We keep getting asked for a really strong RC servo: 1/5-scale cars, robot arms, big model aircraft. It should follow the usual 0.5 to 2.5 ms pulse over 180° and hold there. I want at least 70 kg·cm (6.9 N·m) at stall on 8.4 V, for two seconds at a time, and 1.5 N·m for as long as the driver asks. Unloaded, 60° from standstill in a quarter of a second. It runs on 6.0 to 8.4 V. Steering rods pull on the arm 25 mm from the axis. Whatever goes wrong, the arm must never swing more than 210° in all, or it wrecks the linkage.

It drops into the standard bay: a 66 × 31 mm opening with a cable slot at one end, and four M4 screws on 74.5 × 17.5 mm, each in a rubber bush with a 5.4 mm neck. The output axis sits on the centreline, 17.5 mm from the middle of that pattern towards the cable. We have 42 mm below the mounting face and 24 mm above it, output included. Arms have the 15-tooth, 7.6 mm spline and an M3 screw. The receiver takes a three-way plug for 0.64 mm pins at 2.54 mm. Keep it under 210 g. Expect mud, splashes and dust, in air up to 40 °C, but no diving. People will strip gears, so a club workshop has to be able to change them with just a screwdriver.

Plan on 30,000 a year. We make small geared drives. Our toolroom only builds moulds that open in one straight line, and assembly is by hand at the bench, so nobody should have to adjust a gear mesh.

## Design

**1. What 6.9 N·m asks of the motor**

A 24.4 × 24 mm brushed motor fits a body 30 mm wide. It stalls at 44 N·mm and 9.9 A, and runs free at 17,000 rpm on 8.4 V. With 0.1 Ω of lead and bridge added to its 0.85 Ω winding, it gets 8.4 / 0.95 = 8.8 A and gives 39 N·mm. I take 67 % efficiency for four greased meshes. A reduction of 310 : 1 then gives 39 × 310 × 0.67 = 8.1 N·m. At full speed, 60° takes 0.18 s.

The other load case is the steering rod: 6.9 N·m at 25 mm is a side pull of 276 N on the spline.

**2. Four stages folded onto three axes**

Three stages would need about 6.8 : 1 each. With a 10-tooth pinion of module 0.8, the last wheel would be 54 mm across, in a 30 mm body. At module 0.35 it would fit, but the pinion's root would be 2.9 mm, with no room for a 3 mm axle. So there are four stages: 12/80, 13/56, 10/36 and 10/30, with modules rising from 0.3 to 0.8 as the force grows.

A motor lying along the body would need a right-angle mesh, which has to be set by hand. The motor therefore stands upright under the gears. The first three stages all have 13.8 mm between centres, so gears 1 and 3 share the centre axis, and gear 2 turns above the motor. The last pair is 16 mm apart.

The motor's pinion works inside a hood on the deck. Gear 2 has a hollow hub that turns round this hood, so the two share the same height.

**3. Holding the axes against the last mesh**

The output wheel's teeth see 6.9 / 0.012 = 575 N, or 612 N along the line of action. One piece, the gear deck, carries the motor, the angle sensor and the lower end of every axis. The top cover carries the upper ends. Both are PA6-GF30, moulded, with their seats bored in one set-up each, because a mould does not hold gear centres closely enough. A spigot with 0.05 mm of play lines up the two.

Two screws stand beside the last mesh, and two webs in the cover tie its upper seats together. These screws are M2 in tapped holes. Only 0.7 mm of nylon separates them from gear 1's pocket, and a thread-forming screw would split it.

**4. Gears in two pieces**

Gear 1's wheel ends 0.5 mm below the next mesh, so a hob cutting its pinion in one piece would have nowhere to run out. Each pinion is hobbed right through, and its teeth are turned down at one end. The wheel has a matching toothed hole and is pressed on there. The ground lands centre it, and the flanks carry the torque.

Wheels and pinions are stainless 420. Pinions, output gear and the rims of wheels 2 and 3 are hardened. Wheel 1 stays soft, as it runs against a brass motor pinion with only about 20 N on the teeth.

**5. The output shaft and its side load**

Plain bushes would wear under the rod's pull, so the shaft runs in two ball bearings, 19.7 mm apart between centres. The upper one takes 330 N from the gears and up to 380 N from the rod. Wheel, shaft and spline are one hardened piece. At the neck below the spline, 5.9 mm across with a 3 mm thread inside, torsion is 6,900 / 37.6 = 184 MPa.

**6. Reading the angle and limiting it**

A magnetic sensor would sit at the end of a magnetic steel shaft, near the motor's magnets. I use a potentiometer with a 220° track under the output axis. An acetal coupling in the shaft grips its flats without play, and slides off when the gear is lifted.

A 3.5 mm spring pin under the output wheel meets blocks on the deck at ±95°, 5° beyond commanded travel and inside the track.

**7. Getting the heat out**

At stall the winding makes 8.8² × 0.85 = 66 W. A nylon case would keep that in, so the middle case is an aluminium extrusion with a 25 mm cradle round the motor. Paste fills the 0.3 mm gap. The controller reads the motor current, allows stall for about 3 s, then cuts back to 2 A: 3.4 W, and still 1.8 N·m.

The board sits beside the motor. Four MOSFETs form the bridge, and each leg has one gate driver with one input, so the controller cannot short the supply.

The receiver plug is rated for 3 A and stall takes 8.8 A, so it could overheat and burn. Supply and ground therefore have their own pair of 0.5 mm² wires, with a polarised plug rated for 15 A. They must be as long as the three-way lead, about 22 cm, so that this plug, which isn't sealed, can sit out of the mud. The three-way plug carries only the signal and its ground, and its middle way is empty. Each of these two cores has a 1 kΩ resistor on the board: should the supply's ground come loose, stall current would otherwise return through the plug. With them it is 17 mA at most.

**8. Sealed, but opened with a screwdriver**

A flat gasket under the cover would add its thickness to the gears' 0.3 mm of end play. Instead the pieces meet face to face, and a 0.8 mm silicone cord round each spigot is squeezed to 0.6 mm. An O-ring seals the shaft, six small ones seal the screws, and a grommet grips the lead and the two supply wires.

The shaft seats are 0.01 mm under the bearings' bores. With six screws out, the cover lifts off by hand and the gears follow, except gear 1: it goes in before the motor, so the two motor screws come out too.

**Making it, at 30,000 a year**

- Top cover, deck, bottom cover: two-plate moulds, 0.7° of draft on the outer walls. The deck's hood window is formed by a core that rises through the floor, so no slide is needed.
- Middle case: extruded, sawn, ends milled, anodised. All screw channels open into larger hollows.
- Wheels and pinions: turned and hobbed; wheels broached.
- Output gear: cold-headed, turned, spline shaped, hobbed, hardened, seats ground.
- Pins: hardened and ground bearing steel. Bushes: turned phosphor bronze, knurled.
- Coupling, seals, grommet: moulded, the grommet round loose cores for the lead and the supply wires.
- Label: die-cut film. Board: etched FR4, reflow-soldered.
- Bought: motor, potentiometer, bearings, O-rings, screws, stop pin, plugs and tie.

**Assembly**

1. Press the centre pin into gear 3's pinion, the wheels onto their pinions, the short pin into its bush, and stop pin and coupling into the output gear.
2. Lay the shaft's O-ring into the cover, then press bushes and bearings into deck and cover.
3. Screw on the potentiometer, tilt gear 1 in under the hood, then screw in the motor with its pinion. Its nose centres it; no mesh is set.
4. Add gear 2, the output gear and gear 3; grease.
5. Fit seal, cover and top screws, then the middle seal and case.
6. Solder the board, trim the centre, close the bottom, drive the case screws, test.

**Check against the brief**

- 6.9 N·m for 2 s: 8.1 N·m calculated with a cold winding, enough down to 57 % efficiency. A winding 50 K warmer gives only 6.9 N·m, so its heat after 2 s in 40 °C air has to be worked out; to be tested.
- Rod pulling 25 mm from the axis: to be tested, since the upper bearing is at its static rating at 6.9 N·m and about 17 % over it at 8.1 N·m. Handbooks allow a ball bearing up to twice that rating if it turns slowly and may run a little rough, but not under hard knocks. Cars do knock, so the bearing must grow; a capped current would leave nothing above the 6.9 N·m asked for.
- 1.5 N·m lasting: 1.8 N·m calculated; temperatures in 40 °C air to be tested.
- 60° in 0.25 s: on 8.4 V, 0.18 s at full speed and about 0.21 s estimated from rest, to be tested; missed on 6.0 V, where it takes about 0.26 s even at full speed. Question to the buyer: must 0.25 s hold on 6.0 V too? That takes a faster-wound motor, which draws more at stall.
- 180° by pulse, 6.0 to 8.4 V: designed for; to be tested.
- Swing under 210°: 190° between stops; whether the blocks, once strengthened, hold that against a runaway motor is to be tested.
- Bay: met. Body 65 × 30 mm in 66 × 31, 37 of 42 mm below the face and 21.2 of 24 mm above; 5.4 mm holes on 74.5 × 17.5 mm, output 17.5 mm towards the cable; the grommet needs the cable slot, where its 10.3 mm of width, for the lead and the supply wires, is still to be tried, once the buyer gives the slot's size.
- Spline, M3 thread, plug: to the given sizes; spline flanks to be tried on bought arms. The three-way plug brings no power, so each model needs a feed from its battery to the 15 A plug.
- Under 210 g: met, about 180 g.
- Mud, splashes and dust: to be tested.
- Gears changed with a screwdriver: met for three of the four steel gears, whose spares are sold ready pressed. For gear 1, the wires' slack with the motor loose has to be checked. Missed for the brass pinion, which is pressed on the shaft of a soldered motor. The motor must unplug from the board and be sold as a spare with its pinion on; room for the connector has to be found.
- Straight moulds, no mesh setting: met.

Weak spots, still open:

- The upper bearing sees about 710 N with the rod pulling the worst way, equal to its static rating, and about 830 N if the motor gives its full 8.1 N·m. There is no margin, and a larger one needs a taller cover, for which the bay leaves 2.8 mm.
- The last mesh reaches about 1,960 MPa of contact stress at 6.9 N·m (612 N on 5.4 mm of face). Handbooks give hardened steel less for long life, so its life has to be worked out, and the face widened if that is short. Wear needs a life test.
- The centre pin's lower bush sees about 350 N on 3 × 2.3 mm, or 51 MPa. If a wear sum finds that too much, the bush must be longer.
- A forced arm at 6.9 N·m puts 958 N on a stop block, about 100 MPa, which may dent it; the motor's 8.1 N·m makes it 117 MPa. The blocks need steel faces, sized for a running motor's blow.
- The hold is soft: an estimated 5° of give at 6.9 N·m. Does the buyer need it stiffer? Then the control program must change.

**Open points, not yet in the model that follows**

- Hold up release: motor connector; full-length supply wires, which the model shows only 2 to 3 cm long outside the case; larger upper bearing; stronger stop blocks; the board's parts, as it is drawn bare.
- Waits for the buyer's answer: the motor's winding, the cable slot, the give.

design.py (build123d, millimetres) builds the pieces and their assembly, and ends with product, the parts list, where each made piece names the folder of its shop programs. Its other words: bodies: what moves as one, the first standing still; joins: how the copies of a body hold; joints: a tree, each at 0 in the pose drawn; flexible: thin and springy; stops: copies that meet at the end of a range; couples: gears, screws, belts and cables; cables: drawn only; order: each copy with the way it comes from, and how far; show: about six seconds of the product at work; stands: false if it is held, hung or bolted down; mounted: what a wall, door or bench holds; yearly: how many are made in a year; spec: the ratings, loads, sizes and flows of such a product; turn: leaves its place by turning. Part 1 of 2:

FILE: design.py
"""Large digital servo: 70 kg cm, 6.0 to 8.4 V, 180 degrees."""
from collections import namedtuple
from math import acos, copysign, cos, pi, prod, radians, sin, sqrt, tan

from build123d import *


# Case
LENGTH, WIDTH, CORNER_R = 65, 30, 1
Z_CASE, Z_DECK, Z_COVER, Z_TOP = 4, 33, 37, 52.5  # the three seams and the top face
DRAFT, EDGE_R, ROOT_R = 0.7, 0.3, 0.5
WALL, ROOF = 1.8, 1.6
CASE_WALL, SPIGOT, SPIGOT_H, SPIGOT_R = 1.3, 1.25, 2, 2  # at each seam a spigot, set in from the outside, enters a rebate
LAP_PLAY, PLUG_PLAY = 0.05, 0.15  # the spigot's play in the top cover, where both are milled with their seats, and in the middle case
SEAM_CORD, SEAM_GAP, SEAM_DEPTH, LEAD_IN = 0.8, 0.6, 1, 0.2  # a seal round each spigot is squeezed by a step in the rebate's mouth
GROOVE_W, GROOVE_DEPTH, GROOVE_PITCH = 0.6, 0.25, 1.5
GROOVES = [GROOVE_PITCH * k for k in (1, 2, 3)]  # from each end of the middle case
CORNERS = [(x, y) for x in (-28.6, 28.6) for y in (-11.1, 11.1)]  # case screws
CORNER_BOSS, CHANNEL_D, CHANNEL_SLIT = 5.4, 3, 1.8
BOTTOM_FLOOR, BOTTOM_WALL, STEP_L, STEP_H = 1.5, 2.4, 6.7, 0.9
Z_CASE_SCREW, CASE_HEAD_D = 3, 5.1
Z_UNDER, Z_FLOOR, Z_LEDGE, WELL_WALL, DECK_WALL = 28.5, 31, 34.5, 2.4, 2.05  # the deck's floor is sunk into the middle case
REBATES = (SPIGOT_H + PLUG_PLAY, Z_DECK - Z_UNDER + PLUG_PLAY)  # bottom end, deck end

# Top cover
Z_SHOULDER = (45.5, 47.5)  # motor end, cable end
CROWN_FOOT, CROWN_FLAT, CROWN_W, CROWN_LEAN, CROWN_R = 31.2, (-20.4, 24.3), 26.6, 8, 2.2
TOP_SCREW_X = 8.7
TOP_SCREWS = [(TOP_SCREW_X, y) for y in (-12.2, 12.2)]
Z_TOP_SCREW, TOP_HEAD_D, PILLAR_D = 50.6, 4.3, 4
EAR_SPAN, EAR_T, EAR_HOLE_D, EAR_SLOT = 80.5, 3.5, 5.4, 3.6
EAR_HOLES = (74.5, 17.5)  # the mounting pattern of a 1/5-scale servo bay
RIB_T, RIB_H, RIB_END = 1.6, 2.4, 38.5
WEB_T, WEB_PITCH, Z_WEB = 1.6, 4.8, 46.3  # webs brace the seats under the roof, and two tie those of the last mesh
RING_D, RING_H, SHAFT_HOLE_D = 13, 0.4, 8.3
LABEL_X, LABEL, LABEL_T, RECESS_PLAY = -5.2, (15.6, 19.8), 0.2, 0.2

# Screws: diameter, length, clearance hole, pilot hole
Screw = namedtuple("Screw", "d length hole pilot")
TOP_SCREW = Screw(2, 18, 2.2, None)  # a machine screw, since one that forms its thread would split the deck beside gear 1
TOP_PITCH, TOP_CORE = 0.4, 1.6  # the deck's cored holes are tapped M2
Z_TOP_THREAD = Z_TOP_SCREW - TOP_SCREW.length - 2 * TOP_PITCH
CASE_SCREW = Screw(2.5, 42, 2.8, 2.1)
SMALL_SCREW = Screw(2.2, 6.5, 2.4, 1.7)
MOTOR_SCREW = Screw(2.5, 5, 2.9, None)
HeadSeal = namedtuple("HeadSeal", "bore cord recess depth")  # an O-ring in a recess under a screw's head
TOP_SEAL, CASE_SEAL = HeadSeal(TOP_SCREW.d, 0.6, 3.45, 0.47), HeadSeal(CASE_SCREW.d, 0.7, 4.15, 0.55)  # squeezed by 22 %


class Gear(namedtuple("Gear", "module teeth shift backlash")):
    pitch_d = property(lambda g: g.module * g.teeth)
    tip_d = property(lambda g: g.pitch_d + 2 * g.module * (1 + g.shift))
    root_d = property(lambda g: g.tip_d - 4.5 * g.module)


# Gear train, 310 : 1, greased. Behind 0.1 ohm of lead and bridge the motor stalls at 39 N mm: 8.1 N m at 67 %. It runs 60 degrees in 0.18 s.
PRESSURE_ANGLE, SHIFT = 20, 0.4
STAGES = [(Gear(m, small, SHIFT, play / 2), Gear(m, large, -SHIFT, play / 2))
          for m, small, large, play in ((0.3, 12, 80, 0.06), (0.4, 13, 56, 0.05), (0.6, 10, 36, 0.04), (0.8, 10, 30, 0.04))]
PINION, WHEEL = zip(*STAGES)  # 0: the motor's pinion and the wheel of gear 1 ... 3: the pinion of gear 3 and the output wheel
RATIO = prod(wheel.teeth / pinion.teeth for pinion, wheel in STAGES)
OUTPUT_X = 17.5
CENTRE_X = OUTPUT_X - (PINION[3].pitch_d + WHEEL[3].pitch_d) / 2
MOTOR_X = CENTRE_X - (PINION[0].pitch_d + WHEEL[0].pitch_d) / 2
FACE = (1.5, 2, 3.3, 5.8)  # the wheels' widths
Z_WHEEL = (31.9, 33.9, 42.3, 36)  # and their undersides
FLOAT, GAP = 0.1, 0.4  # a gear has three times FLOAT of end play; room between moving faces
STUB_PROUD = 0.2  # gear 3 bears on the end of its stub, so that its wheel's teeth pass clear under the bush of gear 2
Z_GEAR_TOP = Z_WHEEL[2] + FACE[2] + STUB_PROUD
Z_PINION = (30.8, Z_WHEEL[0], 38.8, Z_WHEEL[3] + GAP)
PINION_L = (3, Z_PINION[3] - FLOAT - Z_PINION[1], Z_GEAR_TOP - FLOAT - Z_PINION[2], Z_GEAR_TOP - Z_PINION[3])
CUP_D, CUP_BORE, CUP_ROOF = 14.5, 11.5, 2.5  # the hollow hub of gear 2
STUB_D = {1: 5.1, 2: 5.9, 3: 8.6}  # each pinion's teeth are turned down to broad lands, which centre the wheel that is pressed on
STUB_L = {1: FACE[0], 2: CUP_ROOF, 3: FACE[2] + STUB_PROUD}
PILOT_D = {1: 4.7, 2: 5.2, 3: 7.3}  # the wheel's hole before it is broached
TIGHT, STUB_TIGHT = 0.04, 0.08  # interference in a bored seat; and in a soft hub, which moves a little when its rim is hardened
BORE_D, PIN_D, PIN_SEAT, PIN_CHAMFER = 3, 2.98, 3.02, 0.3  # the short pin is pressed into its lower bush, the centre pin into gear 3
PINION_BORE = {1: BORE_D + STUB_TIGHT / 4, 2: BORE_D + STUB_TIGHT / 4, 3: BORE_D}  # the pressed wheel closes a running bore by this much
BUSH_D, BUSH_SEAT, BUSH_L, COVER_BUSH_L = 7.06, 7, 2.5, 4.8  # knurled outside
BUSH_BOSS, BUSH_PROUD, PIN_HOLE = 10, 0.2, 4
Z_LOW_BUSH, Z_HOOD_BUSH, Z_HIGH_BUSH = Z_PINION[1] - FLOAT - BUSH_L, Z_PINION[2] - FLOAT - BUSH_L, Z_GEAR_TOP + FLOAT
HOOD_D, HOOD_OPEN, Z_HOOD = 10.5, 1.5, Z_PINION[0] + PINION_L[0] + GAP
Z_CENTRE_PIN, Z_PIN_TOP = Z_LOW_BUSH - PIN_CHAMFER, Z_HIGH_BUSH + COVER_BUSH_L - PIN_CHAMFER
SHORT_PIN_SEAT, CENTRE_PIN_SEAT = (PIN_CHAMFER, BUSH_L), (Z_PINION[3] - Z_CENTRE_PIN, Z_WHEEL[2] - Z_CENTRE_PIN)  # from each pin's foot

# Output gear
SPLINE_D, SPLINE_TEETH, SPLINE_ROOT, SPLINE_TOOTH = 7.6, 15, 6, (0.95, 0.35)  # the 15-tooth 7.6 spline of 1/5-scale servo arms; widths at root and tip
Z_SHAFT, SPLINE_CHAMFER, NECK_D = 58.2, 0.4, 5.9
Z_SPLINE = Z_TOP + RING_H
ARM_THREAD, ARM_THREAD_L, ARM_DRILL, ARM_DRILL_L, ARM_SINK = 3, 7, 2.5, 9, 3.6  # M3 for the arm's screw
Bearing = namedtuple("Bearing", "bore outside width ring shoulder")
LOW_BEARING, HIGH_BEARING = Bearing(6, 13, 5, 8.2, 7), Bearing(8, 16, 4, 10.3, 9)  # 686 and 618/8, pressed into deck and cover
Z_LOW_BEARING, Z_HIGH_BEARING = Z_FLOOR - LOW_BEARING.width, 46.2
LOW_SEAT, HIGH_SEAT = LOW_BEARING.bore - 0.01, HIGH_BEARING.bore - 0.01  # ground to g6, so that cover and gear lift off by hand
RELIEF_W, RELIEF_DEPTH, SEAT_CHAMFER = 0.8, 0.15, 0.2
Z_HIGH_SEAT, Z_HIGH_SHOULDER = Z_HIGH_BEARING + HIGH_BEARING.width, Z_HIGH_BEARING - 2 * FLOAT
CORD, GLAND_D, Z_GLAND_TOP = 1.5, 10.6, 52  # O-ring 8 x 1.5, squeezed by an eighth
SOCKET_D, SOCKET_L = 4, 9  # holds the sensor coupling
HEAD_D, HEAD_L, HEAD_CORE = 4.1, 2.5, 1.5
JAW_L, JAW_TAPER, JAW_SLOT, JAW_GRIP = 5, 3, 1.8, 2  # the coupling's short jaws are stiff against twist, and spring onto the potentiometer's flats with 6 N
SWING, STOP_R, STOP_D, STOP_L, STOP_WALL, STOP_GAP = 95, 7.2, 3.5, 10, 0.75, 0.5  # degrees each way; a pin under the wheel meets two blocks on the deck

# Motor, potentiometer and board
MOTOR_D, MOTOR_L, NOSE_D, NOSE_L, MOTOR_SHAFT_D = 24.4, 24, 6.33, 1.7, 2
NOSE_SEAT, POT_SEAT = 6.35, 10.05  # these bores in the deck centre the motor and the potentiometer
VOLTS, MOTOR_OHMS = 8.4, 0.85  # top of the supply range; the winding
MOTOR_HOLES, TAG_L, MOTOR_KNURL_D = [(0, -8.5), (0, 8.5)], 1.8, 2.05  # the shaft comes knurled for its pinion
CRADLE_D, CRADLE_WEB, CRADLE_OPEN = 25, 13, 15  # paste in the gap takes the motor's heat to the case
POT_D, POT_H, POT_EAR_T, POT_COLLAR_D, POT_SHAFT_D, POT_FLATS = 13, 4.5, 1, 10, 3, 2
POT_ANGLE, TRAVEL = 220, 180  # of the track; as commanded
POT_HOLES, POT_TAGS, POST_D = [(0, -10.3), (0, 10.3)], [(x, 4) for x in (-3, 0, 3)], 4.6
Z_POT = Z_LOW_BEARING - 1
BOARD_X, BOARD_W, BOARD_T, Z_BOARD, BOARD_PLAY = (-2.5, 30.5), 26, 1.2, 9.5, 0.6
BOARD_HOLES, BOARD_RESTS = [(1.8, -10), (1.8, 10)], [(18.5, -8), (18.5, 8)]
LEAD_PADS, SUPPLY_PADS = [(12.3, 11.3), (25.2, 2.8)], [(25.2, -3.6), (25.2, 5.6)]  # signal and its ground; supply and ground
MOTOR_PADS, POT_PADS = [(13.8, 0), (25.2, 0)], [(x, 11.5) for x in (15.4, 19, 22.6)]
# The wires are slack, so that the board is soldered outside the case
SIGNAL_WAY = [(13.5, 9, 6.8), (17.5, 3.5, 6.8), (21.5, -0.5, 3.2), (26.5, -1.8, 4.3)]
MOTOR_WAYS = [[(-5, -5, 3), (3, -4, 3), (9, -9.5, 3.5), (14, -6, 3.5)], [(-5, 5, 3), (3, 4, 3), (9, 9.5, 3.5), (15, 4, 3.5), (19, -1, 6), (23, 0, 6.8)]]
POT_LOOP = [(1, 17.2), (-6, 17.2), (-8.5, 15.8), (-6, 14.4), (8, 14.4)]  # y, z

# Grommet, lead and plug
CORE_D, NOTCH, SQUEEZE = 1.8, (9.4, 3.6), 0.2  # the lead and the supply wires pass above the bottom seal
Z_LEAD = Z_CASE + SEAM_DEPTH + NOTCH[1] / 2
PASSAGE, SUPPLY_Y = (2 * CORE_D - SQUEEZE, CORE_D - SQUEEZE), 3.2  # grips the lead, with a supply wire on each side
FLANGE_IN, FLANGE_OUT, SLEEVE = (1.2, 11.8), (2, 10.3), (3.8, 9.6)  # length, width
PLUG, PLUG_PITCH = (2.6, 14, 7.8), 2.54  # three-way receiver plug for 0.64 square pins
PLUG_X, PLUG_Y, PLUG_LEAN = 58.3, -10.6, 18
POWER_PLUG, POWER_PITCH, POWER_AT = (10.2, 16, 5.2), 5, (48.5, -32)  # two-way, for the stall current
SUPPLY_WAYS = [[(43, -5, 6.3), (45.6, -9, 4.6)], [(42.5, 3.4, 9.5), (47.5, 0.5, 11.5), (50.6, -6, 8)]]  # the second passes over the lead
TIE, TIE_T, TIE_W, TIE_AT, TIE_TURN = (11, 8.4), 0.9, 1.6, (61.7, 20.3), -30
HANK = [(41, 0.2, 7, 0), (46, 0.9, 7.5, 0), (54, 3, 9.5, 0), (60, 8, 9, 20), (62.5, 14, 6.5, 60), (64.5, 18.5, 4.5, 90), (69.5, 26.5, 4, 90),
        (75, 35, 4, 90), (76, 41.5, 4, 90), (72.5, 45, 4, 90), (67.5, 42, 4, 90), (63.5, 34, 4, 90), (59, 22, 4, 90), (53.5, 15.5, 3, 90),
        (47.5, 7, 3, 90), (44.5, 0, 3, 90), (47, -4, 3, 90), (51, -1, 3, 90), (55, 10, 3, 90), (60.7, 21, 4, 90), (65.5, 33, 4, 90),
        (69, 39.5, 4, 90), (72.5, 41, 4, 90), (72.5, 36.5, 4, 90), (67.5, 28, 4, 90), (62.6, 19.8, 4, 90), (59.5, 11, 3.5, 100)]  # x, y, z, twist

UP = (Align.CENTER, Align.CENTER, Align.MIN)
CUT = Mode.SUBTRACT
MOTOR_AXIS, CENTRE_AXIS, OUTPUT_AXIS = AXES = (MOTOR_X, 0), (CENTRE_X, 0), (OUTPUT_X, 0)


def about(x, spots):
    return [(x + dx, dy) for dx, dy in spots]


def rounds(spots, d, z0, z1, draft=0, mode=Mode.ADD):
    """Posts or holes, d across at z0, that narrow toward z1 by the draft."""
    r0, r1 = d / 2, d / 2 - abs(z1 - z0) * tan(radians(draft))
    with Locations(*[(x, y, min(z0, z1)) for x, y in spots]):
        if draft:
            Cone(*((r0, r1) if z1 > z0 else (r1, r0)), abs(z1 - z0), align=UP, mode=mode)
        else:
            Cylinder(r0, abs(z1 - z0), align=UP, mode=mode)


def slab(inset, z0, z1, r=CORNER_R, length=LENGTH, draft=DRAFT):
    """The case's outline, less inset, drafted from z0 to z1."""
    with BuildPart() as part:
        with BuildSketch():
            RectangleRounded(length - 2 * inset, WIDTH - 2 * inset, r)
        extrude(amount=abs(z1 - z0), taper=draft)
    return part.part.moved(Location((0, 0, z0), (0 if z1 > z0 else 180, 0, 0)))


def rebate(play, z0, z1):
    """The room for a spigot, from the seam at z0, with the step for its seal and a lead-in."""
    way, inset, r = copysign(1, z1 - z0), SPIGOT - SEAM_GAP, SPIGOT_R + SEAM_GAP
    with BuildPart() as room:
        add(slab(SPIGOT - play, z0, z1, SPIGOT_R, draft=0))
        add(slab(inset, z0, z0 + way * SEAM_DEPTH, r, draft=0))
        add(slab(inset - LEAD_IN, z0, z0 + way * LEAD_IN, r + LEAD_IN, draft=45))
    return room.part


def turned(outline):
    """A solid of revolution about z through (diameter, z) points."""
    with BuildPart() as part:
        with BuildSketch(Plane.XZ):
            Polygon(*[(d / 2, z) for d, z in outline], align=None)
        revolve(axis=Axis.Z)
    return part.part


def drilled(d, mouth, end):
    """A blind hole on the axis with the drill's point beyond its end."""
    point = d / 2 / tan(radians(59)) * (1 if end > mouth else -1)
    return turned([(0, mouth), (d, mouth), (d, end), (0, end + point)])


def roof(inset):
    """All that lies under the cover's two sloping shoulders."""
    with BuildPart() as part:
        with BuildSketch(Plane.XZ):
            Polygon((-LENGTH / 2, 0), (LENGTH / 2, 0), (LENGTH / 2, Z_SHOULDER[1] - inset), (TOP_SCREW_X, Z_TOP - inset), (-LENGTH / 2, Z_SHOULDER[0] - inset), align=None)
        extrude(amount=WIDTH, both=True)
    return part.part


def crown(inset):
    """The flat-topped crown with a ramp at each end; with an inset, the room under it."""
    depth = Z_TOP - Z_COVER
    feet = [x + (side * CROWN_FOOT - x) * depth / (Z_TOP - z) for x, side, z in zip(CROWN_FLAT, (-1, 1), Z_SHOULDER)]
    with BuildPart() as part:
        with BuildSketch(Plane.XZ):
            Polygon((feet[0], Z_COVER), (feet[1], Z_COVER), (CROWN_FLAT[1], Z_TOP), (CROWN_FLAT[0], Z_TOP), align=None)
            offset(amount=-inset, kind=Kind.INTERSECTION)
        extrude(amount=WIDTH, both=True)
        with BuildSketch(Plane.YZ.shift_origin((0, 0, Z_COVER))):
            Trapezoid(CROWN_W - 2 * inset + 2 * depth * tan(radians(CROWN_LEAN)), depth, 90 - CROWN_LEAN, align=(Align.CENTER, Align.MIN))
        extrude(amount=LENGTH, both=True, mode=Mode.INTERSECT)
        ramp = part.faces().filter_by(lambda f: f.normal_at().X < -0.1)[0]
        fillet(ramp.edges().sort_by(Axis.Y)[::3], CROWN_R - inset)
        fillet(part.faces().sort_by(Axis.Z)[-1].edges(), ROOT_R)
    return part.part


def teeth(gear):
    """Involute spur teeth. A pinion has a tooth on +x, a wheel a gap."""
    angle = radians(PRESSURE_ANGLE)
    base, root, tip = gear.pitch_d / 2 * cos(angle), gear.root_d / 2, gear.tip_d / 2
    thickness = gear.module * (pi / 2 + 2 * gear.shift * tan(angle)) - gear.backlash
    involute = lambda a: tan(a) - a
    half = lambda r: thickness / gear.pitch_d + involute(angle) - involute(acos(min(base / r, 1)))
    at = lambda r, side: (r * cos(half(r)), side * r * sin(half(r)))
    knee, foot = root + gear.module / 4, pi / gear.teeth - gear.module / 5 / root
    start = max(base, knee)
    with BuildSketch() as tooth:
        with BuildLine():
            for side in (-1, 1):
                Spline([at(start + (tip - start) * (k / 4) ** 1.5, side) for k in range(5)])
                if start > knee:
                    Line(at(start, side), at(knee, side))
                toe = (root * cos(foot), side * root * sin(foot))
                RadiusArc(at(knee, side), toe, side * gear.module / 2)
                Line(toe, (root / 2, 0))
            ThreePointArc(at(tip, -1), (tip, 0), at(tip, 1))
        make_face()
    with BuildSketch() as section:
        Circle(root)
        with PolarLocations(0, gear.teeth, start_angle=180 / gear.teeth * (gear.shift < 0)):
            add(tooth.sketch)
    return section.sketch


def broached(n):
    """The toothed hole by which a wheel is pressed onto the stub teeth of pinion n: tight on their ground tips, clear at the root."""
    with BuildSketch() as hole:
        add(teeth(PINION[n]))
        Circle((STUB_D[n] - STUB_TIGHT) / 2, mode=Mode.INTERSECT)
        Circle(PILOT_D[n] / 2)
    return hole.sketch

def make_top_cover(stock=0):
    """With stock, as it leaves the mould: seats and lap are still to be cut."""
    z_lap, z_ear = Z_COVER + SPIGOT_H, Z_COVER + EAR_T
    with BuildPart() as room:
        add(slab(WALL, Z_COVER, Z_TOP))
        add(roof(WALL), mode=Mode.INTERSECT)
        add(crown(ROOF) & slab(WALL, Z_COVER, Z_TOP))
        rounds(CORNERS, CORNER_BOSS, z_lap, Z_TOP, -DRAFT, CUT)
        rounds(TOP_SCREWS, PILLAR_D, z_lap, Z_TOP, -DRAFT, CUT)
        rounds(TOP_SCREWS, TOP_HEAD_D + WALL, Z_TOP_SCREW - ROOF, Z_TOP, -DRAFT, CUT)
        rounds([MOTOR_AXIS, CENTRE_AXIS], BUSH_BOSS, Z_HIGH_BUSH + BUSH_PROUD, Z_TOP, -DRAFT, CUT)
        rounds([OUTPUT_AXIS], HIGH_BEARING.outside + 2 * ROOF, Z_HIGH_BEARING, Z_TOP, -DRAFT, CUT)
        with BuildSketch(Plane.XY.offset(Z_WEB)):
            with Locations(*AXES):
                Rectangle(WEB_T, WIDTH)
            for x0, x1, y in ((MOTOR_X, CENTRE_X, 0), (CENTRE_X, OUTPUT_X, -WEB_PITCH / 2), (CENTRE_X, OUTPUT_X, WEB_PITCH / 2)):
                with Locations((x0, y)):
                    Rectangle(x1 - x0, WEB_T, align=(Align.MIN, Align.CENTER))
        extrude(amount=Z_TOP - Z_WEB, taper=-0.5, mode=CUT)
        add(slab(SPIGOT - LAP_PLAY + stock, Z_COVER, z_lap, SPIGOT_R, draft=0) if stock else rebate(LAP_PLAY, Z_COVER, z_lap))
    with BuildPart() as cover:
        add(slab(0, Z_COVER, Z_TOP + 1))
        add(roof(0), mode=Mode.INTERSECT)
        fillet([edge for edge in cover.edges() if edge.bounding_box().min.Z > z_ear], EDGE_R)
        add(crown(0) & slab(EDGE_R, Z_COVER, Z_TOP + 1))
        # Ears, each with a rib and two open holes
        add(slab(0, Z_COVER, z_ear, length=EAR_SPAN))
        with BuildSketch(Plane.XZ):
            Polygon((LENGTH / 2 - GAP, z_ear), (RIB_END, z_ear), (LENGTH / 2 - GAP, z_ear + RIB_H), align=None)
            mirror(about=Plane.YZ)
        extrude(amount=RIB_T / 2, both=True)
        for side in (-1, 1):
            holes = [(side * EAR_HOLES[0] / 2, y * EAR_HOLES[1] / 2) for y in (-1, 1)]
            rounds(holes, EAR_HOLE_D, Z_COVER, z_ear, -DRAFT, CUT)
            with BuildSketch(Plane.XY.offset(Z_COVER)):
                with Locations(*about(side * EAR_HOLE_D / 2, holes)):
                    Rectangle(EAR_HOLE_D, EAR_SLOT)
            extrude(amount=EAR_T, taper=-DRAFT, mode=CUT)
        rounds([OUTPUT_AXIS], RING_D, Z_TOP, Z_TOP + RING_H)
        with BuildSketch(Plane.XY.offset(Z_TOP)):
            with Locations((LABEL_X, 0)):
                RectangleRounded(LABEL[0] + 2 * RECESS_PLAY, LABEL[1] + 2 * RECESS_PLAY, CORNER_R + RECESS_PLAY)
        extrude(amount=-LABEL_T, mode=CUT)
        add(room.part, mode=CUT)
        # Seats and screw holes
        rounds([MOTOR_AXIS, CENTRE_AXIS], BUSH_SEAT - 2 * stock, Z_HIGH_BUSH, Z_HIGH_BUSH + COVER_BUSH_L - stock, mode=CUT)
        rounds([OUTPUT_AXIS], HIGH_BEARING.outside - TIGHT - 2 * stock, Z_HIGH_BEARING, Z_HIGH_SEAT - stock, mode=CUT)
        rounds([OUTPUT_AXIS], HIGH_BEARING.outside + 2 * LEAD_IN, Z_HIGH_BEARING, Z_HIGH_BEARING + GAP, 30, CUT)
        rounds([OUTPUT_AXIS], GLAND_D - 2 * stock, Z_HIGH_BEARING, Z_GLAND_TOP, mode=CUT)
        rounds([OUTPUT_AXIS], SHAFT_HOLE_D, Z_GLAND_TOP, Z_TOP + RING_H, mode=CUT)
        rounds(TOP_SCREWS, TOP_HEAD_D, Z_TOP_SCREW, Z_TOP, mode=CUT)
        rounds(TOP_SCREWS, TOP_SEAL.recess, Z_TOP_SCREW - TOP_SEAL.depth, Z_TOP_SCREW, mode=CUT)
        rounds(TOP_SCREWS, TOP_SCREW.hole, Z_TOP_SCREW, z_lap, -0.5, CUT)
        for pair, z in zip((CORNERS[:2], CORNERS[2:]), Z_SHOULDER):
            rounds(pair, CASE_SCREW.pilot, z_lap, z, 0.5, CUT)
    return cover.part


def make_gear_deck(stock=0):
    """With stock, as it leaves the mould: seats, lap and threads are still to be cut."""
    z_lap = Z_COVER + SPIGOT_H
    with BuildPart() as room:
        add(slab(WELL_WALL, Z_LEDGE, Z_FLOOR))
        add(slab(DECK_WALL, z_lap, Z_LEDGE))
        rounds(CORNERS, CORNER_BOSS, z_lap, Z_FLOOR, -DRAFT, CUT)
        rounds(TOP_SCREWS, PILLAR_D, z_lap, Z_FLOOR, -DRAFT, CUT)
        fillet(room.faces().sort_by(Axis.Z)[0].edges(), ROOT_R)
        rounds([CENTRE_AXIS], WHEEL[0].tip_d + STOP_GAP, Z_FLOOR, z_lap, -0.5)
    with BuildPart() as deck:
        add(slab(0, Z_COVER, Z_DECK))
        add(slab(SPIGOT - stock, Z_COVER, z_lap, SPIGOT_R, draft=0))
        add(slab(SPIGOT, Z_DECK, Z_UNDER, SPIGOT_R))
        add(room.part, mode=CUT)
        add(stop_blocks())
        # The hood over the motor's pinion is open toward gear 1 and carries the bush of gear 2
        rounds([MOTOR_AXIS], HOOD_D, Z_FLOOR, Z_HOOD_BUSH + BUSH_L - BUSH_PROUD, DRAFT)
        add(hood_window(stock), mode=CUT)
        # Bush seats, bearing seat and the potentiometer's posts
        rounds([CENTRE_AXIS], BUSH_BOSS, Z_FLOOR, Z_LOW_BUSH + BUSH_L - BUSH_PROUD)
        for axis, z in ((MOTOR_AXIS, Z_HOOD_BUSH), (CENTRE_AXIS, Z_LOW_BUSH)):
            rounds([axis], BUSH_SEAT - 2 * stock, z + stock, z + BUSH_L, mode=CUT)
        rounds([OUTPUT_AXIS], LOW_BEARING.outside + 2 * WALL, Z_POT, Z_UNDER, -DRAFT)
        rounds(about(OUTPUT_X, POT_HOLES), POST_D, Z_POT, Z_UNDER, -DRAFT)
        rounds([OUTPUT_AXIS], LOW_BEARING.outside - TIGHT - 2 * stock, Z_LOW_BEARING + stock, Z_FLOOR, mode=CUT)
        for spots, d in (([OUTPUT_AXIS], POT_SEAT - 2 * stock), ([CENTRE_AXIS], PIN_HOLE), (about(OUTPUT_X, POT_HOLES), SMALL_SCREW.pilot),
                         (about(MOTOR_X, MOTOR_HOLES), MOTOR_SCREW.hole), (TOP_SCREWS, TOP_CORE), (CORNERS, CASE_SCREW.hole)):
            rounds(spots, d, Z_POT, z_lap, mode=CUT)
        rounds(TOP_SCREWS, TOP_SCREW.d + FLOAT, Z_COVER, z_lap, mode=CUT)  # the thread starts below the thin spigot
        if not stock:
            rounds(TOP_SCREWS, TOP_SCREW.d, Z_TOP_THREAD, Z_COVER, mode=CUT)
    return deck.part


def stop_blocks():
    """The two blocks that cradle the stop pin. They fill the room between the first wheel, the bearing and the wall."""
    with BuildPart() as blocks:
        with BuildSketch(Plane.XY.offset(Z_FLOOR)):
            with Locations(Location(OUTPUT_AXIS, SWING) * Pos(0, STOP_GAP)):
                Rectangle(WIDTH, OUTPUT_X - TOP_SCREW_X - PILLAR_D / 2, align=(Align.MIN, Align.MIN))
            Rectangle(LENGTH, WIDTH - 2 * WALL, mode=Mode.INTERSECT)
            for spot, d in ((Location(OUTPUT_AXIS, SWING) * Pos(STOP_R, 0), STOP_D), (CENTRE_AXIS, WHEEL[0].tip_d + 2 * GAP), (OUTPUT_AXIS, LOW_BEARING.outside + 2 * FLOAT)):
                with Locations(spot):
                    Circle(d / 2, mode=CUT)
        extrude(amount=Z_WHEEL[3] - GAP - Z_FLOOR, taper=0.5)
        mirror(about=Plane.XZ)
    return blocks.part


def hood_window(stock):
    """The room in the hood: the bore for the motor's nose runs up to the bush's seat, and opens sideways toward gear 1."""
    with BuildPart() as window:
        rounds([MOTOR_AXIS], NOSE_SEAT - 2 * stock, Z_UNDER, Z_HOOD_BUSH + stock)
        with BuildSketch(Plane.XY.offset(Z_UNDER)):
            with Locations((MOTOR_X + HOOD_OPEN, 0)):
                Rectangle(HOOD_D / 2 - HOOD_OPEN + GAP, HOOD_D + GAP, align=(Align.MIN, Align.CENTER))
        extrude(amount=Z_HOOD - Z_UNDER, taper=DRAFT)
    return window.part


def case_section():
    """The extruded section: a wall, the motor's open cradle and four open screw channels."""
    with BuildSketch() as voids:
        RectangleRounded(LENGTH - 2 * CASE_WALL, WIDTH - 2 * CASE_WALL, SPIGOT_R)
        with Locations(MOTOR_AXIS):
            Circle(CRADLE_D / 2 + CASE_WALL, mode=CUT)
            Rectangle(CRADLE_WEB, WIDTH, mode=CUT)
            Circle(CRADLE_D / 2)
            Rectangle(CRADLE_D / 2 + 2 * CASE_WALL, CRADLE_OPEN, align=(Align.MAX, Align.CENTER))
        with Locations(*[Location((x, y), (-45 if x < 0 else -135) * y / abs(y)) for x, y in CORNERS]):
            Circle(CHANNEL_D / 2 + CASE_WALL + GAP, mode=CUT)
            Circle(CHANNEL_D / 2)
            Rectangle(CORNER_BOSS, CHANNEL_SLIT, align=(Align.MIN, Align.CENTER))
        fillet(voids.vertices(), GAP)
    with BuildSketch() as section:
        RectangleRounded(LENGTH, WIDTH, CORNER_R)
        add(voids.sketch, mode=CUT)
    return section.sketch


def make_middle_case():
    height = Z_DECK - Z_CASE
    with BuildPart() as case:
        extrude(case_section(), height)
        add(rebate(PLUG_PLAY, 0, REBATES[0]), mode=CUT)
        add(rebate(PLUG_PLAY, height, height - REBATES[1]), mode=CUT)
        with Locations(*[(0, y * WIDTH / 2, z) for y in (-1, 1) for h in GROOVES for z in (h, height - h)]):
            Box(LENGTH, 2 * GROOVE_DEPTH, GROOVE_W, mode=CUT)
        with Locations((LENGTH / 2, 0)):
            Box(2 * WALL, NOTCH[0], SEAM_DEPTH + NOTCH[1], align=UP, mode=CUT)
    return case.part


def make_bottom_cover():
    z_lip = Z_CASE + SPIGOT_H
    with BuildPart() as room:
        add(slab(BOTTOM_WALL, z_lip, BOTTOM_FLOOR))
        fillet(room.faces().sort_by(Axis.Z)[0].edges(), ROOT_R)
        rounds(CORNERS, CASE_HEAD_D + 2 * CASE_WALL, z_lip, BOTTOM_FLOOR, -DRAFT, CUT)
        with BuildSketch(Plane.XY.offset(BOTTOM_FLOOR)):
            with Locations(*[(x, copysign(abs(y) + POST_D / 2, y)) for x, y in BOARD_HOLES]):
                Rectangle(POST_D - GAP, POST_D)
        extrude(amount=z_lip - BOTTOM_FLOOR, taper=DRAFT, mode=CUT)
    with BuildPart() as cover:
        add(slab(0, Z_CASE, 0))
        fillet(cover.faces().sort_by(Axis.Z)[0].edges(), EDGE_R)
        add(slab(SPIGOT, Z_CASE, z_lip, SPIGOT_R))
        add(room.part, mode=CUT)
        # The corners are stepped and counterbored for the screw heads
        with GridLocations(LENGTH, WIDTH, 2, 2):
            Box(2 * STEP_L, 2 * STEP_L, STEP_H, align=UP, mode=CUT)
        rounds(CORNERS, CASE_HEAD_D, 0, Z_CASE_SCREW, mode=CUT)
        rounds(CORNERS, CASE_SEAL.recess, 0, Z_CASE_SCREW + CASE_SEAL.depth, mode=CUT)
        rounds(CORNERS, CASE_SCREW.hole, 0, z_lip, mode=CUT)
        # The spigot is lower under the grommet; the board's posts
        with Locations((LENGTH / 2, 0, Z_CASE + SEAM_DEPTH)):
            Box(4 * WALL, FLANGE_IN[1] + GAP, SPIGOT_H, align=UP, mode=CUT)
        rounds(BOARD_HOLES, POST_D, Z_BOARD, BOTTOM_FLOOR, -DRAFT)
        rounds(BOARD_RESTS, WALL, Z_BOARD, BOTTOM_FLOOR, -DRAFT)
        rounds(BOARD_HOLES, SMALL_SCREW.pilot, Z_BOARD + BOARD_T - SMALL_SCREW.length - 1, Z_BOARD, mode=CUT)
    return cover.part


def make_motor_pinion():
    with BuildPart() as pinion:
        extrude(teeth(PINION[0]), PINION_L[0])
        Hole(MOTOR_SHAFT_D / 2)
    return pinion.part


def stub_pinion(n, stub_up=False):
    z = PINION_L[n] - STUB_L[n] if stub_up else 0
    with BuildPart() as pinion:
        extrude(teeth(PINION[n]), PINION_L[n])
        with BuildSketch(Plane.XY.offset(z)):
            Circle(PINION[n].tip_d)
            Circle(STUB_D[n] / 2, mode=CUT)
        extrude(amount=STUB_L[n], mode=CUT)
        Hole(PINION_BORE[n] / 2)
    return pinion.part


def make_first_pinion():
    return stub_pinion(1)


def make_second_pinion():
    return stub_pinion(2)


def make_third_pinion():
    return stub_pinion(3, stub_up=True)


def flat_wheel(n):
    with BuildPart() as wheel:
        with BuildSketch():
            add(teeth(WHEEL[n]))
            add(broached(n + 1), mode=CUT)
        extrude(amount=FACE[n])
    return wheel.part


def make_first_wheel():
    return flat_wheel(0)


def make_second_wheel():
    under_roof = Z_PINION[2] - Z_WHEEL[1]
    with BuildPart() as wheel:
        extrude(teeth(WHEEL[1]), FACE[1])
        Cylinder(CUP_D / 2, under_roof + CUP_ROOF, align=UP)
        Cylinder(CUP_BORE / 2, under_roof, align=UP, mode=CUT)
        extrude(broached(2), under_roof + CUP_ROOF, mode=CUT)
    return wheel.part


def make_third_wheel():
    return flat_wheel(2)


def spline_section():
    """Teeth with straight flanks that taper from root to tip."""
    root, tip = SPLINE_TOOTH
    x0, x1 = sqrt(SPLINE_ROOT ** 2 - root ** 2) / 2, sqrt(SPLINE_D ** 2 - tip ** 2) / 2
    with BuildSketch() as section:
        Circle(SPLINE_ROOT / 2)
        with PolarLocations(0, SPLINE_TEETH):
            Polygon((0, 0), (x0, -root / 2), (x1, -tip / 2), (x1, tip / 2), (x0, root / 2), align=None)
    return section.sketch


def make_output_gear():
    """Wheel, shaft and spline in one piece; z is the height in the servo."""
    low, high, c, z_neck = LOW_BEARING, HIGH_BEARING, SEAT_CHAMFER, Z_SPLINE - RELIEF_W
    low_neck, high_neck = low.bore - 2 * RELIEF_DEPTH, high.bore - 2 * RELIEF_DEPTH
    with BuildPart() as gear:
        add(turned([(0, Z_LOW_BEARING), (low.bore - 2 * c, Z_LOW_BEARING), (LOW_SEAT, Z_LOW_BEARING + c), (LOW_SEAT, Z_FLOOR - RELIEF_W),
                    (low_neck, Z_FLOOR - RELIEF_W), (low_neck, Z_FLOOR), (low.shoulder, Z_FLOOR), (low.shoulder, Z_WHEEL[3]),
                    (high.shoulder, Z_WHEEL[3]), (high.shoulder, Z_HIGH_SHOULDER), (high_neck, Z_HIGH_SHOULDER), (high_neck, Z_HIGH_SHOULDER + RELIEF_W),
                    (HIGH_SEAT, Z_HIGH_SHOULDER + RELIEF_W), (HIGH_SEAT, z_neck - 2 * c), (SPLINE_D, z_neck), (NECK_D, z_neck), (NECK_D, Z_SPLINE),
                    (SPLINE_D, Z_SPLINE), (SPLINE_D, Z_SHAFT - SPLINE_CHAMFER), (SPLINE_D - 2 * SPLINE_CHAMFER, Z_SHAFT), (0, Z_SHAFT)]))
        with BuildSketch(Plane.XY.offset(Z_WHEEL[3])):
            add(teeth(WHEEL[3]))
        extrude(amount=FACE[3])
        fillet([face.inner_wires()[0].edge() for face in gear.faces().filter_by(Axis.Z).sort_by(SortBy.AREA)[-2:]], ROOT_R)
        # The spline is shaped and ends in a neck inside the cover, without a hob's run-out
        with BuildSketch(Plane.XY.offset(Z_SPLINE)):
            Circle(SPLINE_D)
            add(spline_section(), mode=CUT)
        extrude(amount=Z_SHAFT - Z_SPLINE, mode=CUT)
        with Locations((0, 0, Z_SHAFT)):
            CounterSinkHole(ARM_THREAD / 2, ARM_SINK / 2, ARM_THREAD_L, 90)
        add(drilled(ARM_DRILL, Z_SHAFT, Z_SHAFT - ARM_DRILL_L), mode=CUT)
        add(drilled(SOCKET_D, Z_LOW_BEARING, Z_LOW_BEARING + SOCKET_L), mode=CUT)
        rounds([(STOP_R, 0)], STOP_D, Z_WHEEL[3], Z_WHEEL[3] + FACE[3], mode=CUT)
    return gear.part


def make_sensor_coupling():
    """A head that is pressed into the output gear, and two jaws that spring in its socket."""
    with BuildPart() as coupling:
        rounds([(0, 0)], SOCKET_D, JAW_L, 0, JAW_TAPER)
        rounds([(0, 0)], HEAD_D, JAW_L, JAW_L + HEAD_L)
        chamfer(coupling.edges().sort_by(Axis.Z)[-1], LEAD_IN)
        Box(HEAD_D, JAW_SLOT, JAW_L, align=UP, mode=CUT)
        chamfer(coupling.edges().filter_by(Axis.X).group_by(Axis.Z)[0], GAP)
        Hole(HEAD_CORE / 2)
    return coupling.part


def bush(length):  # the knurl is drawn plain
    """The chamfered end enters the seat; the bore's mouth is countersunk."""
    with BuildPart() as part:
        Cylinder(BUSH_D / 2, length, align=UP)
        chamfer(part.edges().sort_by(Axis.Z)[0], LEAD_IN)
        with Locations((0, 0, length)):
            CounterSinkHole(BORE_D / 2, BORE_D / 2 + LEAD_IN, counter_sink_angle=90)
    return part.part


def make_bush():
    return bush(BUSH_L)


def make_cover_bush():
    return bush(COVER_BUSH_L)


def pin(length, seat):
    """A gear's axle, larger over the stretch that is pressed in."""
    with BuildPart() as part:
        Cylinder(PIN_D / 2, length, align=UP)
        chamfer(part.edges().filter_by(GeomType.CIRCLE), PIN_CHAMFER)
        rounds([(0, 0)], PIN_SEAT, *seat)
    return part.part


def make_short_pin():
    return pin(Z_PIN_TOP - Z_HOOD_BUSH, SHORT_PIN_SEAT)


def make_centre_pin():
    return pin(Z_PIN_TOP - Z_CENTRE_PIN, CENTRE_PIN_SEAT)

def make_seam_seal():
    with BuildPart() as seal:
        with BuildSketch(mode=Mode.PRIVATE) as way:
            RectangleRounded(LENGTH - 2 * SPIGOT + SEAM_GAP, WIDTH - 2 * SPIGOT + SEAM_GAP, SPIGOT_R + SEAM_GAP / 2)
        loop = way.wire()
        with BuildSketch(Plane(loop @ 0, z_dir=loop % 0)):
            Circle(SEAM_CORD / 2)
        sweep(path=loop)
    return seal.part


def make_grommet():
    """Along x from the outer face of the wall."""
    height = NOTCH[1] + SQUEEZE
    with BuildPart() as grommet:
        Box(CASE_WALL, NOTCH[0] + SQUEEZE, height, align=(Align.MAX, Align.CENTER, Align.CENTER))
        with Locations((0, 0, -height / 2)):  # a skirt closes the notch outside the bottom seal
            Box(SPIGOT - SEAM_GAP, NOTCH[0] + SQUEEZE, SEAM_DEPTH, align=(Align.MAX, Align.CENTER, Align.MAX))
        for x, (length, width) in ((-CASE_WALL - FLANGE_IN[0], FLANGE_IN), (0, FLANGE_OUT)):
            with BuildSketch(Plane.YZ.offset(x)):
                RectangleRounded(width, height, 0.6)
            extrude(amount=length)
        with BuildSketch(Plane.YZ.offset(FLANGE_OUT[0])):
            RectangleRounded(SLEEVE[1], NOTCH[1] - 2 * SQUEEZE, 0.8)
        extrude(amount=SLEEVE[0])
        fillet(grommet.edges().group_by(Axis.X)[-1], 0.3)
        with BuildSketch(Plane.YZ):
            SlotOverall(*PASSAGE)
            with Locations((-SUPPLY_Y, 0), (SUPPLY_Y, 0)):
                Circle(PASSAGE[1] / 2)
        extrude(amount=WIDTH, both=True, mode=CUT)
    return grommet.part


def make_label():
    with BuildPart() as label:
        with BuildSketch():
            RectangleRounded(*LABEL, CORNER_R)
        extrude(amount=LABEL_T)
    return label.part


def board_outline():
    with BuildSketch() as outline:
        with Locations((BOARD_X[0], 0)):
            Rectangle(BOARD_X[1] - BOARD_X[0], BOARD_W, align=(Align.MIN, Align.CENTER))
        with Locations(MOTOR_AXIS):
            Circle(CRADLE_D / 2 + CASE_WALL + BOARD_PLAY, mode=CUT)
        with Locations(*CORNERS):
            Rectangle(*[CHANNEL_D + 2 * (CASE_WALL + GAP + BOARD_PLAY)] * 2, mode=CUT)
        fillet(outline.vertices(), 1)
    return outline.sketch


def make_board():
    with BuildPart() as board:
        extrude(board_outline(), BOARD_T)
        rounds(BOARD_HOLES, SMALL_SCREW.hole, 0, BOARD_T, mode=CUT)
    return board.part


# Bought parts: their insides, the bearings' balls and the shaft's knurl are left out

def make_motor():
    with BuildPart() as motor:
        rounds([(0, 0)], MOTOR_D, -MOTOR_L, 0)
        fillet(motor.edges().sort_by(Axis.Z)[-1], 0.8)
        rounds([(0, 0)], NOSE_D, -MOTOR_L - NOSE_L, NOSE_L)
        with Locations(*[(x, y, -MOTOR_L - TAG_L) for x, y in MOTOR_HOLES]):
            Box(0.4, 2, TAG_L, align=UP)
        rounds([(0, 0)], MOTOR_SHAFT_D + 0.04, -MOTOR_L, NOSE_L, mode=CUT)
        rounds(MOTOR_HOLES, MOTOR_SCREW.d, -4, 0, mode=CUT)
    return motor.part


def make_motor_shaft():
    z_pinion = Z_PINION[0] - Z_UNDER
    with BuildPart() as shaft:
        rounds([(0, 0)], MOTOR_SHAFT_D, FLOAT - MOTOR_L, z_pinion + PINION_L[0])
        rounds([(0, 0)], MOTOR_KNURL_D, z_pinion, z_pinion + PINION_L[0] - GAP)
    return shaft.part


def make_potentiometer():
    with BuildPart() as pot:
        with BuildSketch():
            SlotCenterToCenter(2 * POT_HOLES[1][1], POST_D, rotation=90)
        extrude(amount=-POT_EAR_T)
        rounds([(0, 0)], POT_D, -POT_H, 0)
        rounds([(0, 0)], POT_COLLAR_D, 0, 0.7)
        with Locations(*[(x, y, -POT_H - TAG_L) for x, y in POT_TAGS]):
            Box(1, 0.4, TAG_L, align=UP)
        rounds([(0, 0)], POT_SHAFT_D + 0.04, 1 - POT_H, 1, mode=CUT)
        rounds(POT_HOLES, SMALL_SCREW.hole, -POT_EAR_T, 0, mode=CUT)
    return pot.part


def make_potentiometer_shaft():
    with BuildPart() as shaft:
        rounds([(0, 0)], POT_SHAFT_D, 1 + FLOAT - POT_H, Z_LOW_BEARING + JAW_GRIP - Z_POT)
        with Locations(*[(0, side * (POT_FLATS + POT_SHAFT_D) / 2, 0.8) for side in (-1, 1)]):
            Box(POT_SHAFT_D, POT_SHAFT_D, POT_H, align=UP, mode=CUT)
    return shaft.part


def ring(bore, outside, width):
    with BuildPart() as part:
        Cylinder(outside / 2, width, align=UP)
        Hole(bore / 2)
    return part.part


def make_inner_ring(bearing):
    return ring(bearing.bore, bearing.ring, bearing.width)


def make_outer_ring(bearing):
    return ring(bearing.ring + 0.1, bearing.outside, bearing.width)


def make_o_ring(bore, cord):
    with BuildPart() as seal:
        Torus((bore + cord) / 2, cord / 2)
    return seal.part


def make_stop_pin():
    """A slotted spring pin, as fitted."""
    with BuildPart() as part:
        add(ring(STOP_D - 2 * STOP_WALL, STOP_D, STOP_L))
        Box(STOP_D, GAP, STOP_L, align=(Align.MAX, Align.CENTER, Align.MIN), mode=CUT)
    return part.part


def make_screw(screw):
    """Cross-recessed pan head, with a point if it forms its own thread."""
    d, length = screw.d, screw.length
    head_d, head_h, point, tip = (1.9 * d, 0.83 * d, 0.8 * d, 0.2 * d) if screw.pilot else (2 * d, 0.84 * d, 0.12 * d, 0.76 * d)
    with BuildPart() as part:
        Cylinder(head_d / 2, head_h, align=UP)
        fillet(part.edges().sort_by(Axis.Z)[-1], 0.4 * d)
        add(turned([(0, 0), (0, -length), (tip, -length), (d, point - length), (d, 0)]))
        with BuildSketch(Plane.XZ, Plane.YZ):
            Polygon((-0.6 * d, head_h), (-0.2 * d, 0.4 * head_h), (0.2 * d, 0.4 * head_h), (0.6 * d, head_h), align=None)
        extrude(amount=0.14 * d, both=True, mode=CUT)
    return part.part


def make_plug():
    """Along y from its mouth, with three sockets, three latch windows and three wire entries."""
    thick, length, _ = PLUG
    with BuildPart() as plug:
        Box(*PLUG, align=(Align.CENTER, Align.MIN, Align.CENTER))
        with Locations(*[(0, 0, k * PLUG_PITCH) for k in (-1, 0, 1)]):
            Box(1.3, 1, 1.3, mode=CUT)
            Box(0.7, length, 0.7, mode=CUT)
            with Locations((thick / 2, length / 3)):
                Box(1, 3, 1.5, mode=CUT)
            with Locations((0, length)):
                Box(CORE_D + FLOAT, 4, CORE_D + FLOAT, mode=CUT)
    return plug.part


def make_power_plug():
    """Along y from its mouth, with two wire entries."""
    width, length, height = POWER_PLUG
    with BuildPart() as plug:
        Box(*POWER_PLUG, align=(Align.CENTER, Align.MIN, Align.CENTER))
        Box(width - 2, length - 2, height - 2, mode=CUT)
        with Locations(*[(side * POWER_PITCH / 2, length, 0) for side in (-1, 1)]):
            Box(CORE_D + FLOAT, 4, CORE_D + FLOAT, mode=CUT)
    return plug.part


def make_tie():
    """Two turns round the hank."""
    with BuildPart() as tie:
        with BuildSketch(Plane.XZ):
            SlotOverall(*TIE)
            SlotOverall(TIE[0] - 2 * TIE_T, TIE[1] - 2 * TIE_T, mode=CUT)
        extrude(amount=TIE_W)
        fillet(tie.faces().filter_by(Axis.Y)[0].outer_wire().edges() + tie.faces().filter_by(Axis.Y)[1].outer_wire().edges(), 0.5)
        mirror(about=Plane.XZ)
    return tie.part


FLIP = Rot(180, 0, 0)
POWER_PLACE = Pos(*POWER_AT, POWER_PLUG[2] / 2)
PLUG_PLACE = Pos(PLUG_X, PLUG_Y, (PLUG[2] * cos(radians(PLUG_LEAN)) + PLUG[0] * sin(radians(PLUG_LEAN))) / 2) * Rot(0, -PLUG_LEAN, 0)


def route(*spots):
    """A wire's way through the spots, each with its heading."""
    spots = [Vector(spot) for spot in spots]
    return [("frame", tuple(here), tuple((after - before).normalized())) for before, here, after in zip(spots[:1] + spots, spots, spots[1:] + spots[-1:])]


def lead_core(k):
    """One core of the flat lead (-1 signal, 1 its ground): from its pad through the grommet and the hank into the plug."""
    way = [("frame", (*LEAD_PADS[k > 0], Z_BOARD), (0, 0, -1))] + (route(*SIGNAL_WAY) if k < 0 else [])
    way += [("frame", (LENGTH / 2 + x, k * CORE_D / 2, Z_LEAD), (1, 0, 0)) for x in (-CASE_WALL - FLANGE_IN[0], FLANGE_OUT[0] + SLEEVE[0])]
    end = (PLUG_PLACE * Pos(0, PLUG[1] - 2, k * PLUG_PITCH)).position
    points = [Vector(LENGTH / 2, 0, Z_LEAD), *[Vector(p[:3]) for p in HANK], end]
    for before, here, after, (*_, twist) in zip(points, points[1:], points[2:], HANK):
        heading = ((after - here).normalized() + (here - before).normalized()).normalized()
        across = Vector(0, 0, 1).cross(heading).normalized() * cos(radians(twist)) + Vector(0, 0, sin(radians(twist)))
        way.append(("frame", tuple(here + across * (k * CORE_D / 2)), tuple(heading)))
    return way + [("frame", tuple(end + Vector(0, 3, 0)), (0, -1, 0)), ("frame", tuple(end), (0, -1, 0))]


def supply_wire(side):
    """A supply wire (-1 supply, 1 ground): from its pad through the grommet into the power plug."""
    end = (POWER_PLACE * Pos(side * POWER_PITCH / 2, POWER_PLUG[1] - 2, 0)).position
    way = [("frame", (*SUPPLY_PADS[side > 0], Z_BOARD), (0, 0, -1))]
    way += [("frame", (LENGTH / 2 + x, side * SUPPLY_Y, Z_LEAD), (1, 0, 0)) for x in (-CASE_WALL - FLANGE_IN[0], FLANGE_OUT[0] + SLEEVE[0])]
    way += route(*SUPPLY_WAYS[side > 0])
    return way + [("frame", tuple(end + Vector(0, 3, 0)), (0, -1, 0)), ("frame", tuple(end), (0, -1, 0))]


if __name__ == "__main__":
    small_screw = make_screw(SMALL_SCREW)
    assembly = Compound(children=[
        Pos(0, 0, 0) * make_gear_deck(),  # Gear deck-1
        Pos(0, 0, 0) * make_top_cover(),  # Top cover-1
        Pos(0, 0, Z_CASE) * make_middle_case(),  # Middle case-1
        Pos(0, 0, 0) * make_bottom_cover(),  # Bottom cover-1
        Pos(LABEL_X, 0, Z_TOP - LABEL_T) * make_label(),  # Label-1
        Pos(MOTOR_X, 0, Z_UNDER) * make_motor(),  # Motor-1
        Pos(MOTOR_X, 0, Z_UNDER) * make_motor_shaft(),  # Motor shaft-1
        Pos(MOTOR_X, 0, Z_PINION[0]) * make_motor_pinion(),  # Motor pinion-1
        Pos(CENTRE_X, 0, Z_WHEEL[0]) * Rot(0, 0, 180) * make_first_wheel(),  # First wheel-1
        Pos(CENTRE_X, 0, Z_PINION[1]) * Rot(0, 0, 180) * make_first_pinion(),  # First pinion-1
        Pos(MOTOR_X, 0, Z_WHEEL[1]) * make_second_wheel(),  # Second wheel-1
        Pos(MOTOR_X, 0, Z_PINION[2]) * make_second_pinion(),  # Second pinion-1
        Pos(CENTRE_X, 0, Z_WHEEL[2]) * make_third_wheel(),  # Third wheel-1
        Pos(CENTRE_X, 0, Z_PINION[3]) * make_third_pinion(),  # Third pinion-1
        Pos(OUTPUT_X, 0, 0) * make_output_gear(),  # Output gear-1
        Pos(OUTPUT_X + STOP_R, 0, Z_FLOOR + STOP_GAP) * make_stop_pin(),  # Stop pin-1
        Pos(OUTPUT_X, 0, Z_LOW_BEARING) * make_sensor_coupling(),  # Sensor coupling-1
        Pos(MOTOR_X, 0, Z_HOOD_BUSH) * make_short_pin(),  # Short pin-1
        Pos(CENTRE_X, 0, Z_CENTRE_PIN) * make_centre_pin(),  # Centre pin-1
        *[Pos(x, 0, z) * make_bush() for x, z in ((CENTRE_X, Z_LOW_BUSH), (MOTOR_X, Z_HOOD_BUSH))],  # Bush
        *[Pos(x, 0, Z_HIGH_BUSH + COVER_BUSH_L) * FLIP * make_cover_bush() for x in (CENTRE_X, MOTOR_X)],  # Cover bush
        Pos(OUTPUT_X, 0, Z_LOW_BEARING) * make_inner_ring(LOW_BEARING),  # Lower bearing inner ring-1
        Pos(OUTPUT_X, 0, Z_LOW_BEARING) * make_outer_ring(LOW_BEARING),  # Lower bearing outer ring-1
        Pos(OUTPUT_X, 0, Z_HIGH_BEARING) * make_inner_ring(HIGH_BEARING),  # Upper bearing inner ring-1
        Pos(OUTPUT_X, 0, Z_HIGH_BEARING) * make_outer_ring(HIGH_BEARING),  # Upper bearing outer ring-1
        Pos(OUTPUT_X, 0, Z_GLAND_TOP - FLOAT - CORD / 2) * make_o_ring(HIGH_BEARING.bore, CORD),  # O-ring-1
        *[Pos(0, 0, z + way * SEAM_DEPTH / 2) * make_seam_seal() for z, way in ((Z_CASE, 1), (Z_DECK, -1), (Z_COVER, 1))],  # Seam seal
        *[Pos(x, y, Z_TOP_SCREW - TOP_SEAL.depth / 2) * make_o_ring(TOP_SEAL.bore, TOP_SEAL.cord) for x, y in TOP_SCREWS],  # Top screw O-ring
        *[Pos(x, y, Z_CASE_SCREW + CASE_SEAL.depth / 2) * make_o_ring(CASE_SEAL.bore, CASE_SEAL.cord) for x, y in CORNERS],  # Case screw O-ring
        Pos(OUTPUT_X, 0, Z_POT) * make_potentiometer(),  # Potentiometer-1
        Pos(OUTPUT_X, 0, Z_POT) * make_potentiometer_shaft(),  # Potentiometer shaft-1
        Pos(0, 0, Z_BOARD) * make_board(),  # Board-1
        Pos(LENGTH / 2, 0, Z_LEAD) * make_grommet(),  # Grommet-1
        PLUG_PLACE * make_plug(),  # Plug-1
        POWER_PLACE * make_power_plug(),  # Power plug-1
        Pos(*TIE_AT, TIE[1] / 2) * Rot(0, 0, TIE_TURN) * make_tie(),  # Cable tie-1
        *[Pos(x, y, Z_TOP_SCREW) * make_screw(TOP_SCREW) for x, y in TOP_SCREWS],  # Top screw
        *[Pos(x, y, Z_CASE_SCREW) * FLIP * make_screw(CASE_SCREW) for x, y in CORNERS],  # Case screw
        *[Pos(x, y, Z_FLOOR) * make_screw(MOTOR_SCREW) for x, y in about(MOTOR_X, MOTOR_HOLES)],  # Motor screw
        *[Pos(x, y, Z_POT - POT_EAR_T) * FLIP * small_screw for x, y in about(OUTPUT_X, POT_HOLES)],  # Small screw
        *[Pos(x, y, Z_BOARD + BOARD_T) * small_screw for x, y in BOARD_HOLES],  # Small screw
    ])


def made(folder, material, finish):
    return {"folder": folder, "material": material, "finish": finish}


def put(copies, way=1, travel=25):
    return {"put": [copy if copy[0] == "@" or copy[-1].isdigit() else copy + "-1" for copy in copies.split(", ")], "from": [0, 0, way], "travel": travel}


def group(name, *steps):
    return {"group": name, "steps": list(steps)}


def hinge(name, x, z, **more):
    return {"name": name, "type": "hinge", "on": "frame", "moves": name, "at": [x, 0, z], "axis": [0, 0, 1], **more}


NYLON, STAINLESS, BRONZE = "PA6-GF30", "stainless steel 420", "phosphor bronze"
MOTOR_NAME = "brushed DC motor 24.4 x 24, neodymium magnets, varistor ring, knurled 2 mm shaft, 8.4 V, 17000 rpm, stall 44 N mm at 9.9 A"
POT_NAME, HIGH_BEARING_NAME = f"potentiometer 5k, {POT_ANGLE} degrees, flatted 3 mm shaft", "ball bearing 618/8, open, 8 x 16 x 4, static rating 710 N"
TRAIN = ["motor", "gear 1", "gear 2", "gear 3", "output"]
MESHES = [["First wheel-1", "Motor pinion-1"], ["Second wheel-1", "First pinion-1"], ["Third wheel-1", "Second pinion-1"], ["Output gear-1", "Third pinion-1"]]

product = {
    "name": "Digital servo, 70 kg cm",
    "yearly": 30000,
    "pieces": {
        "Top cover": made("top_cover", NYLON, "black plastic"),
        "Gear deck": made("gear_deck", NYLON, "black plastic"),
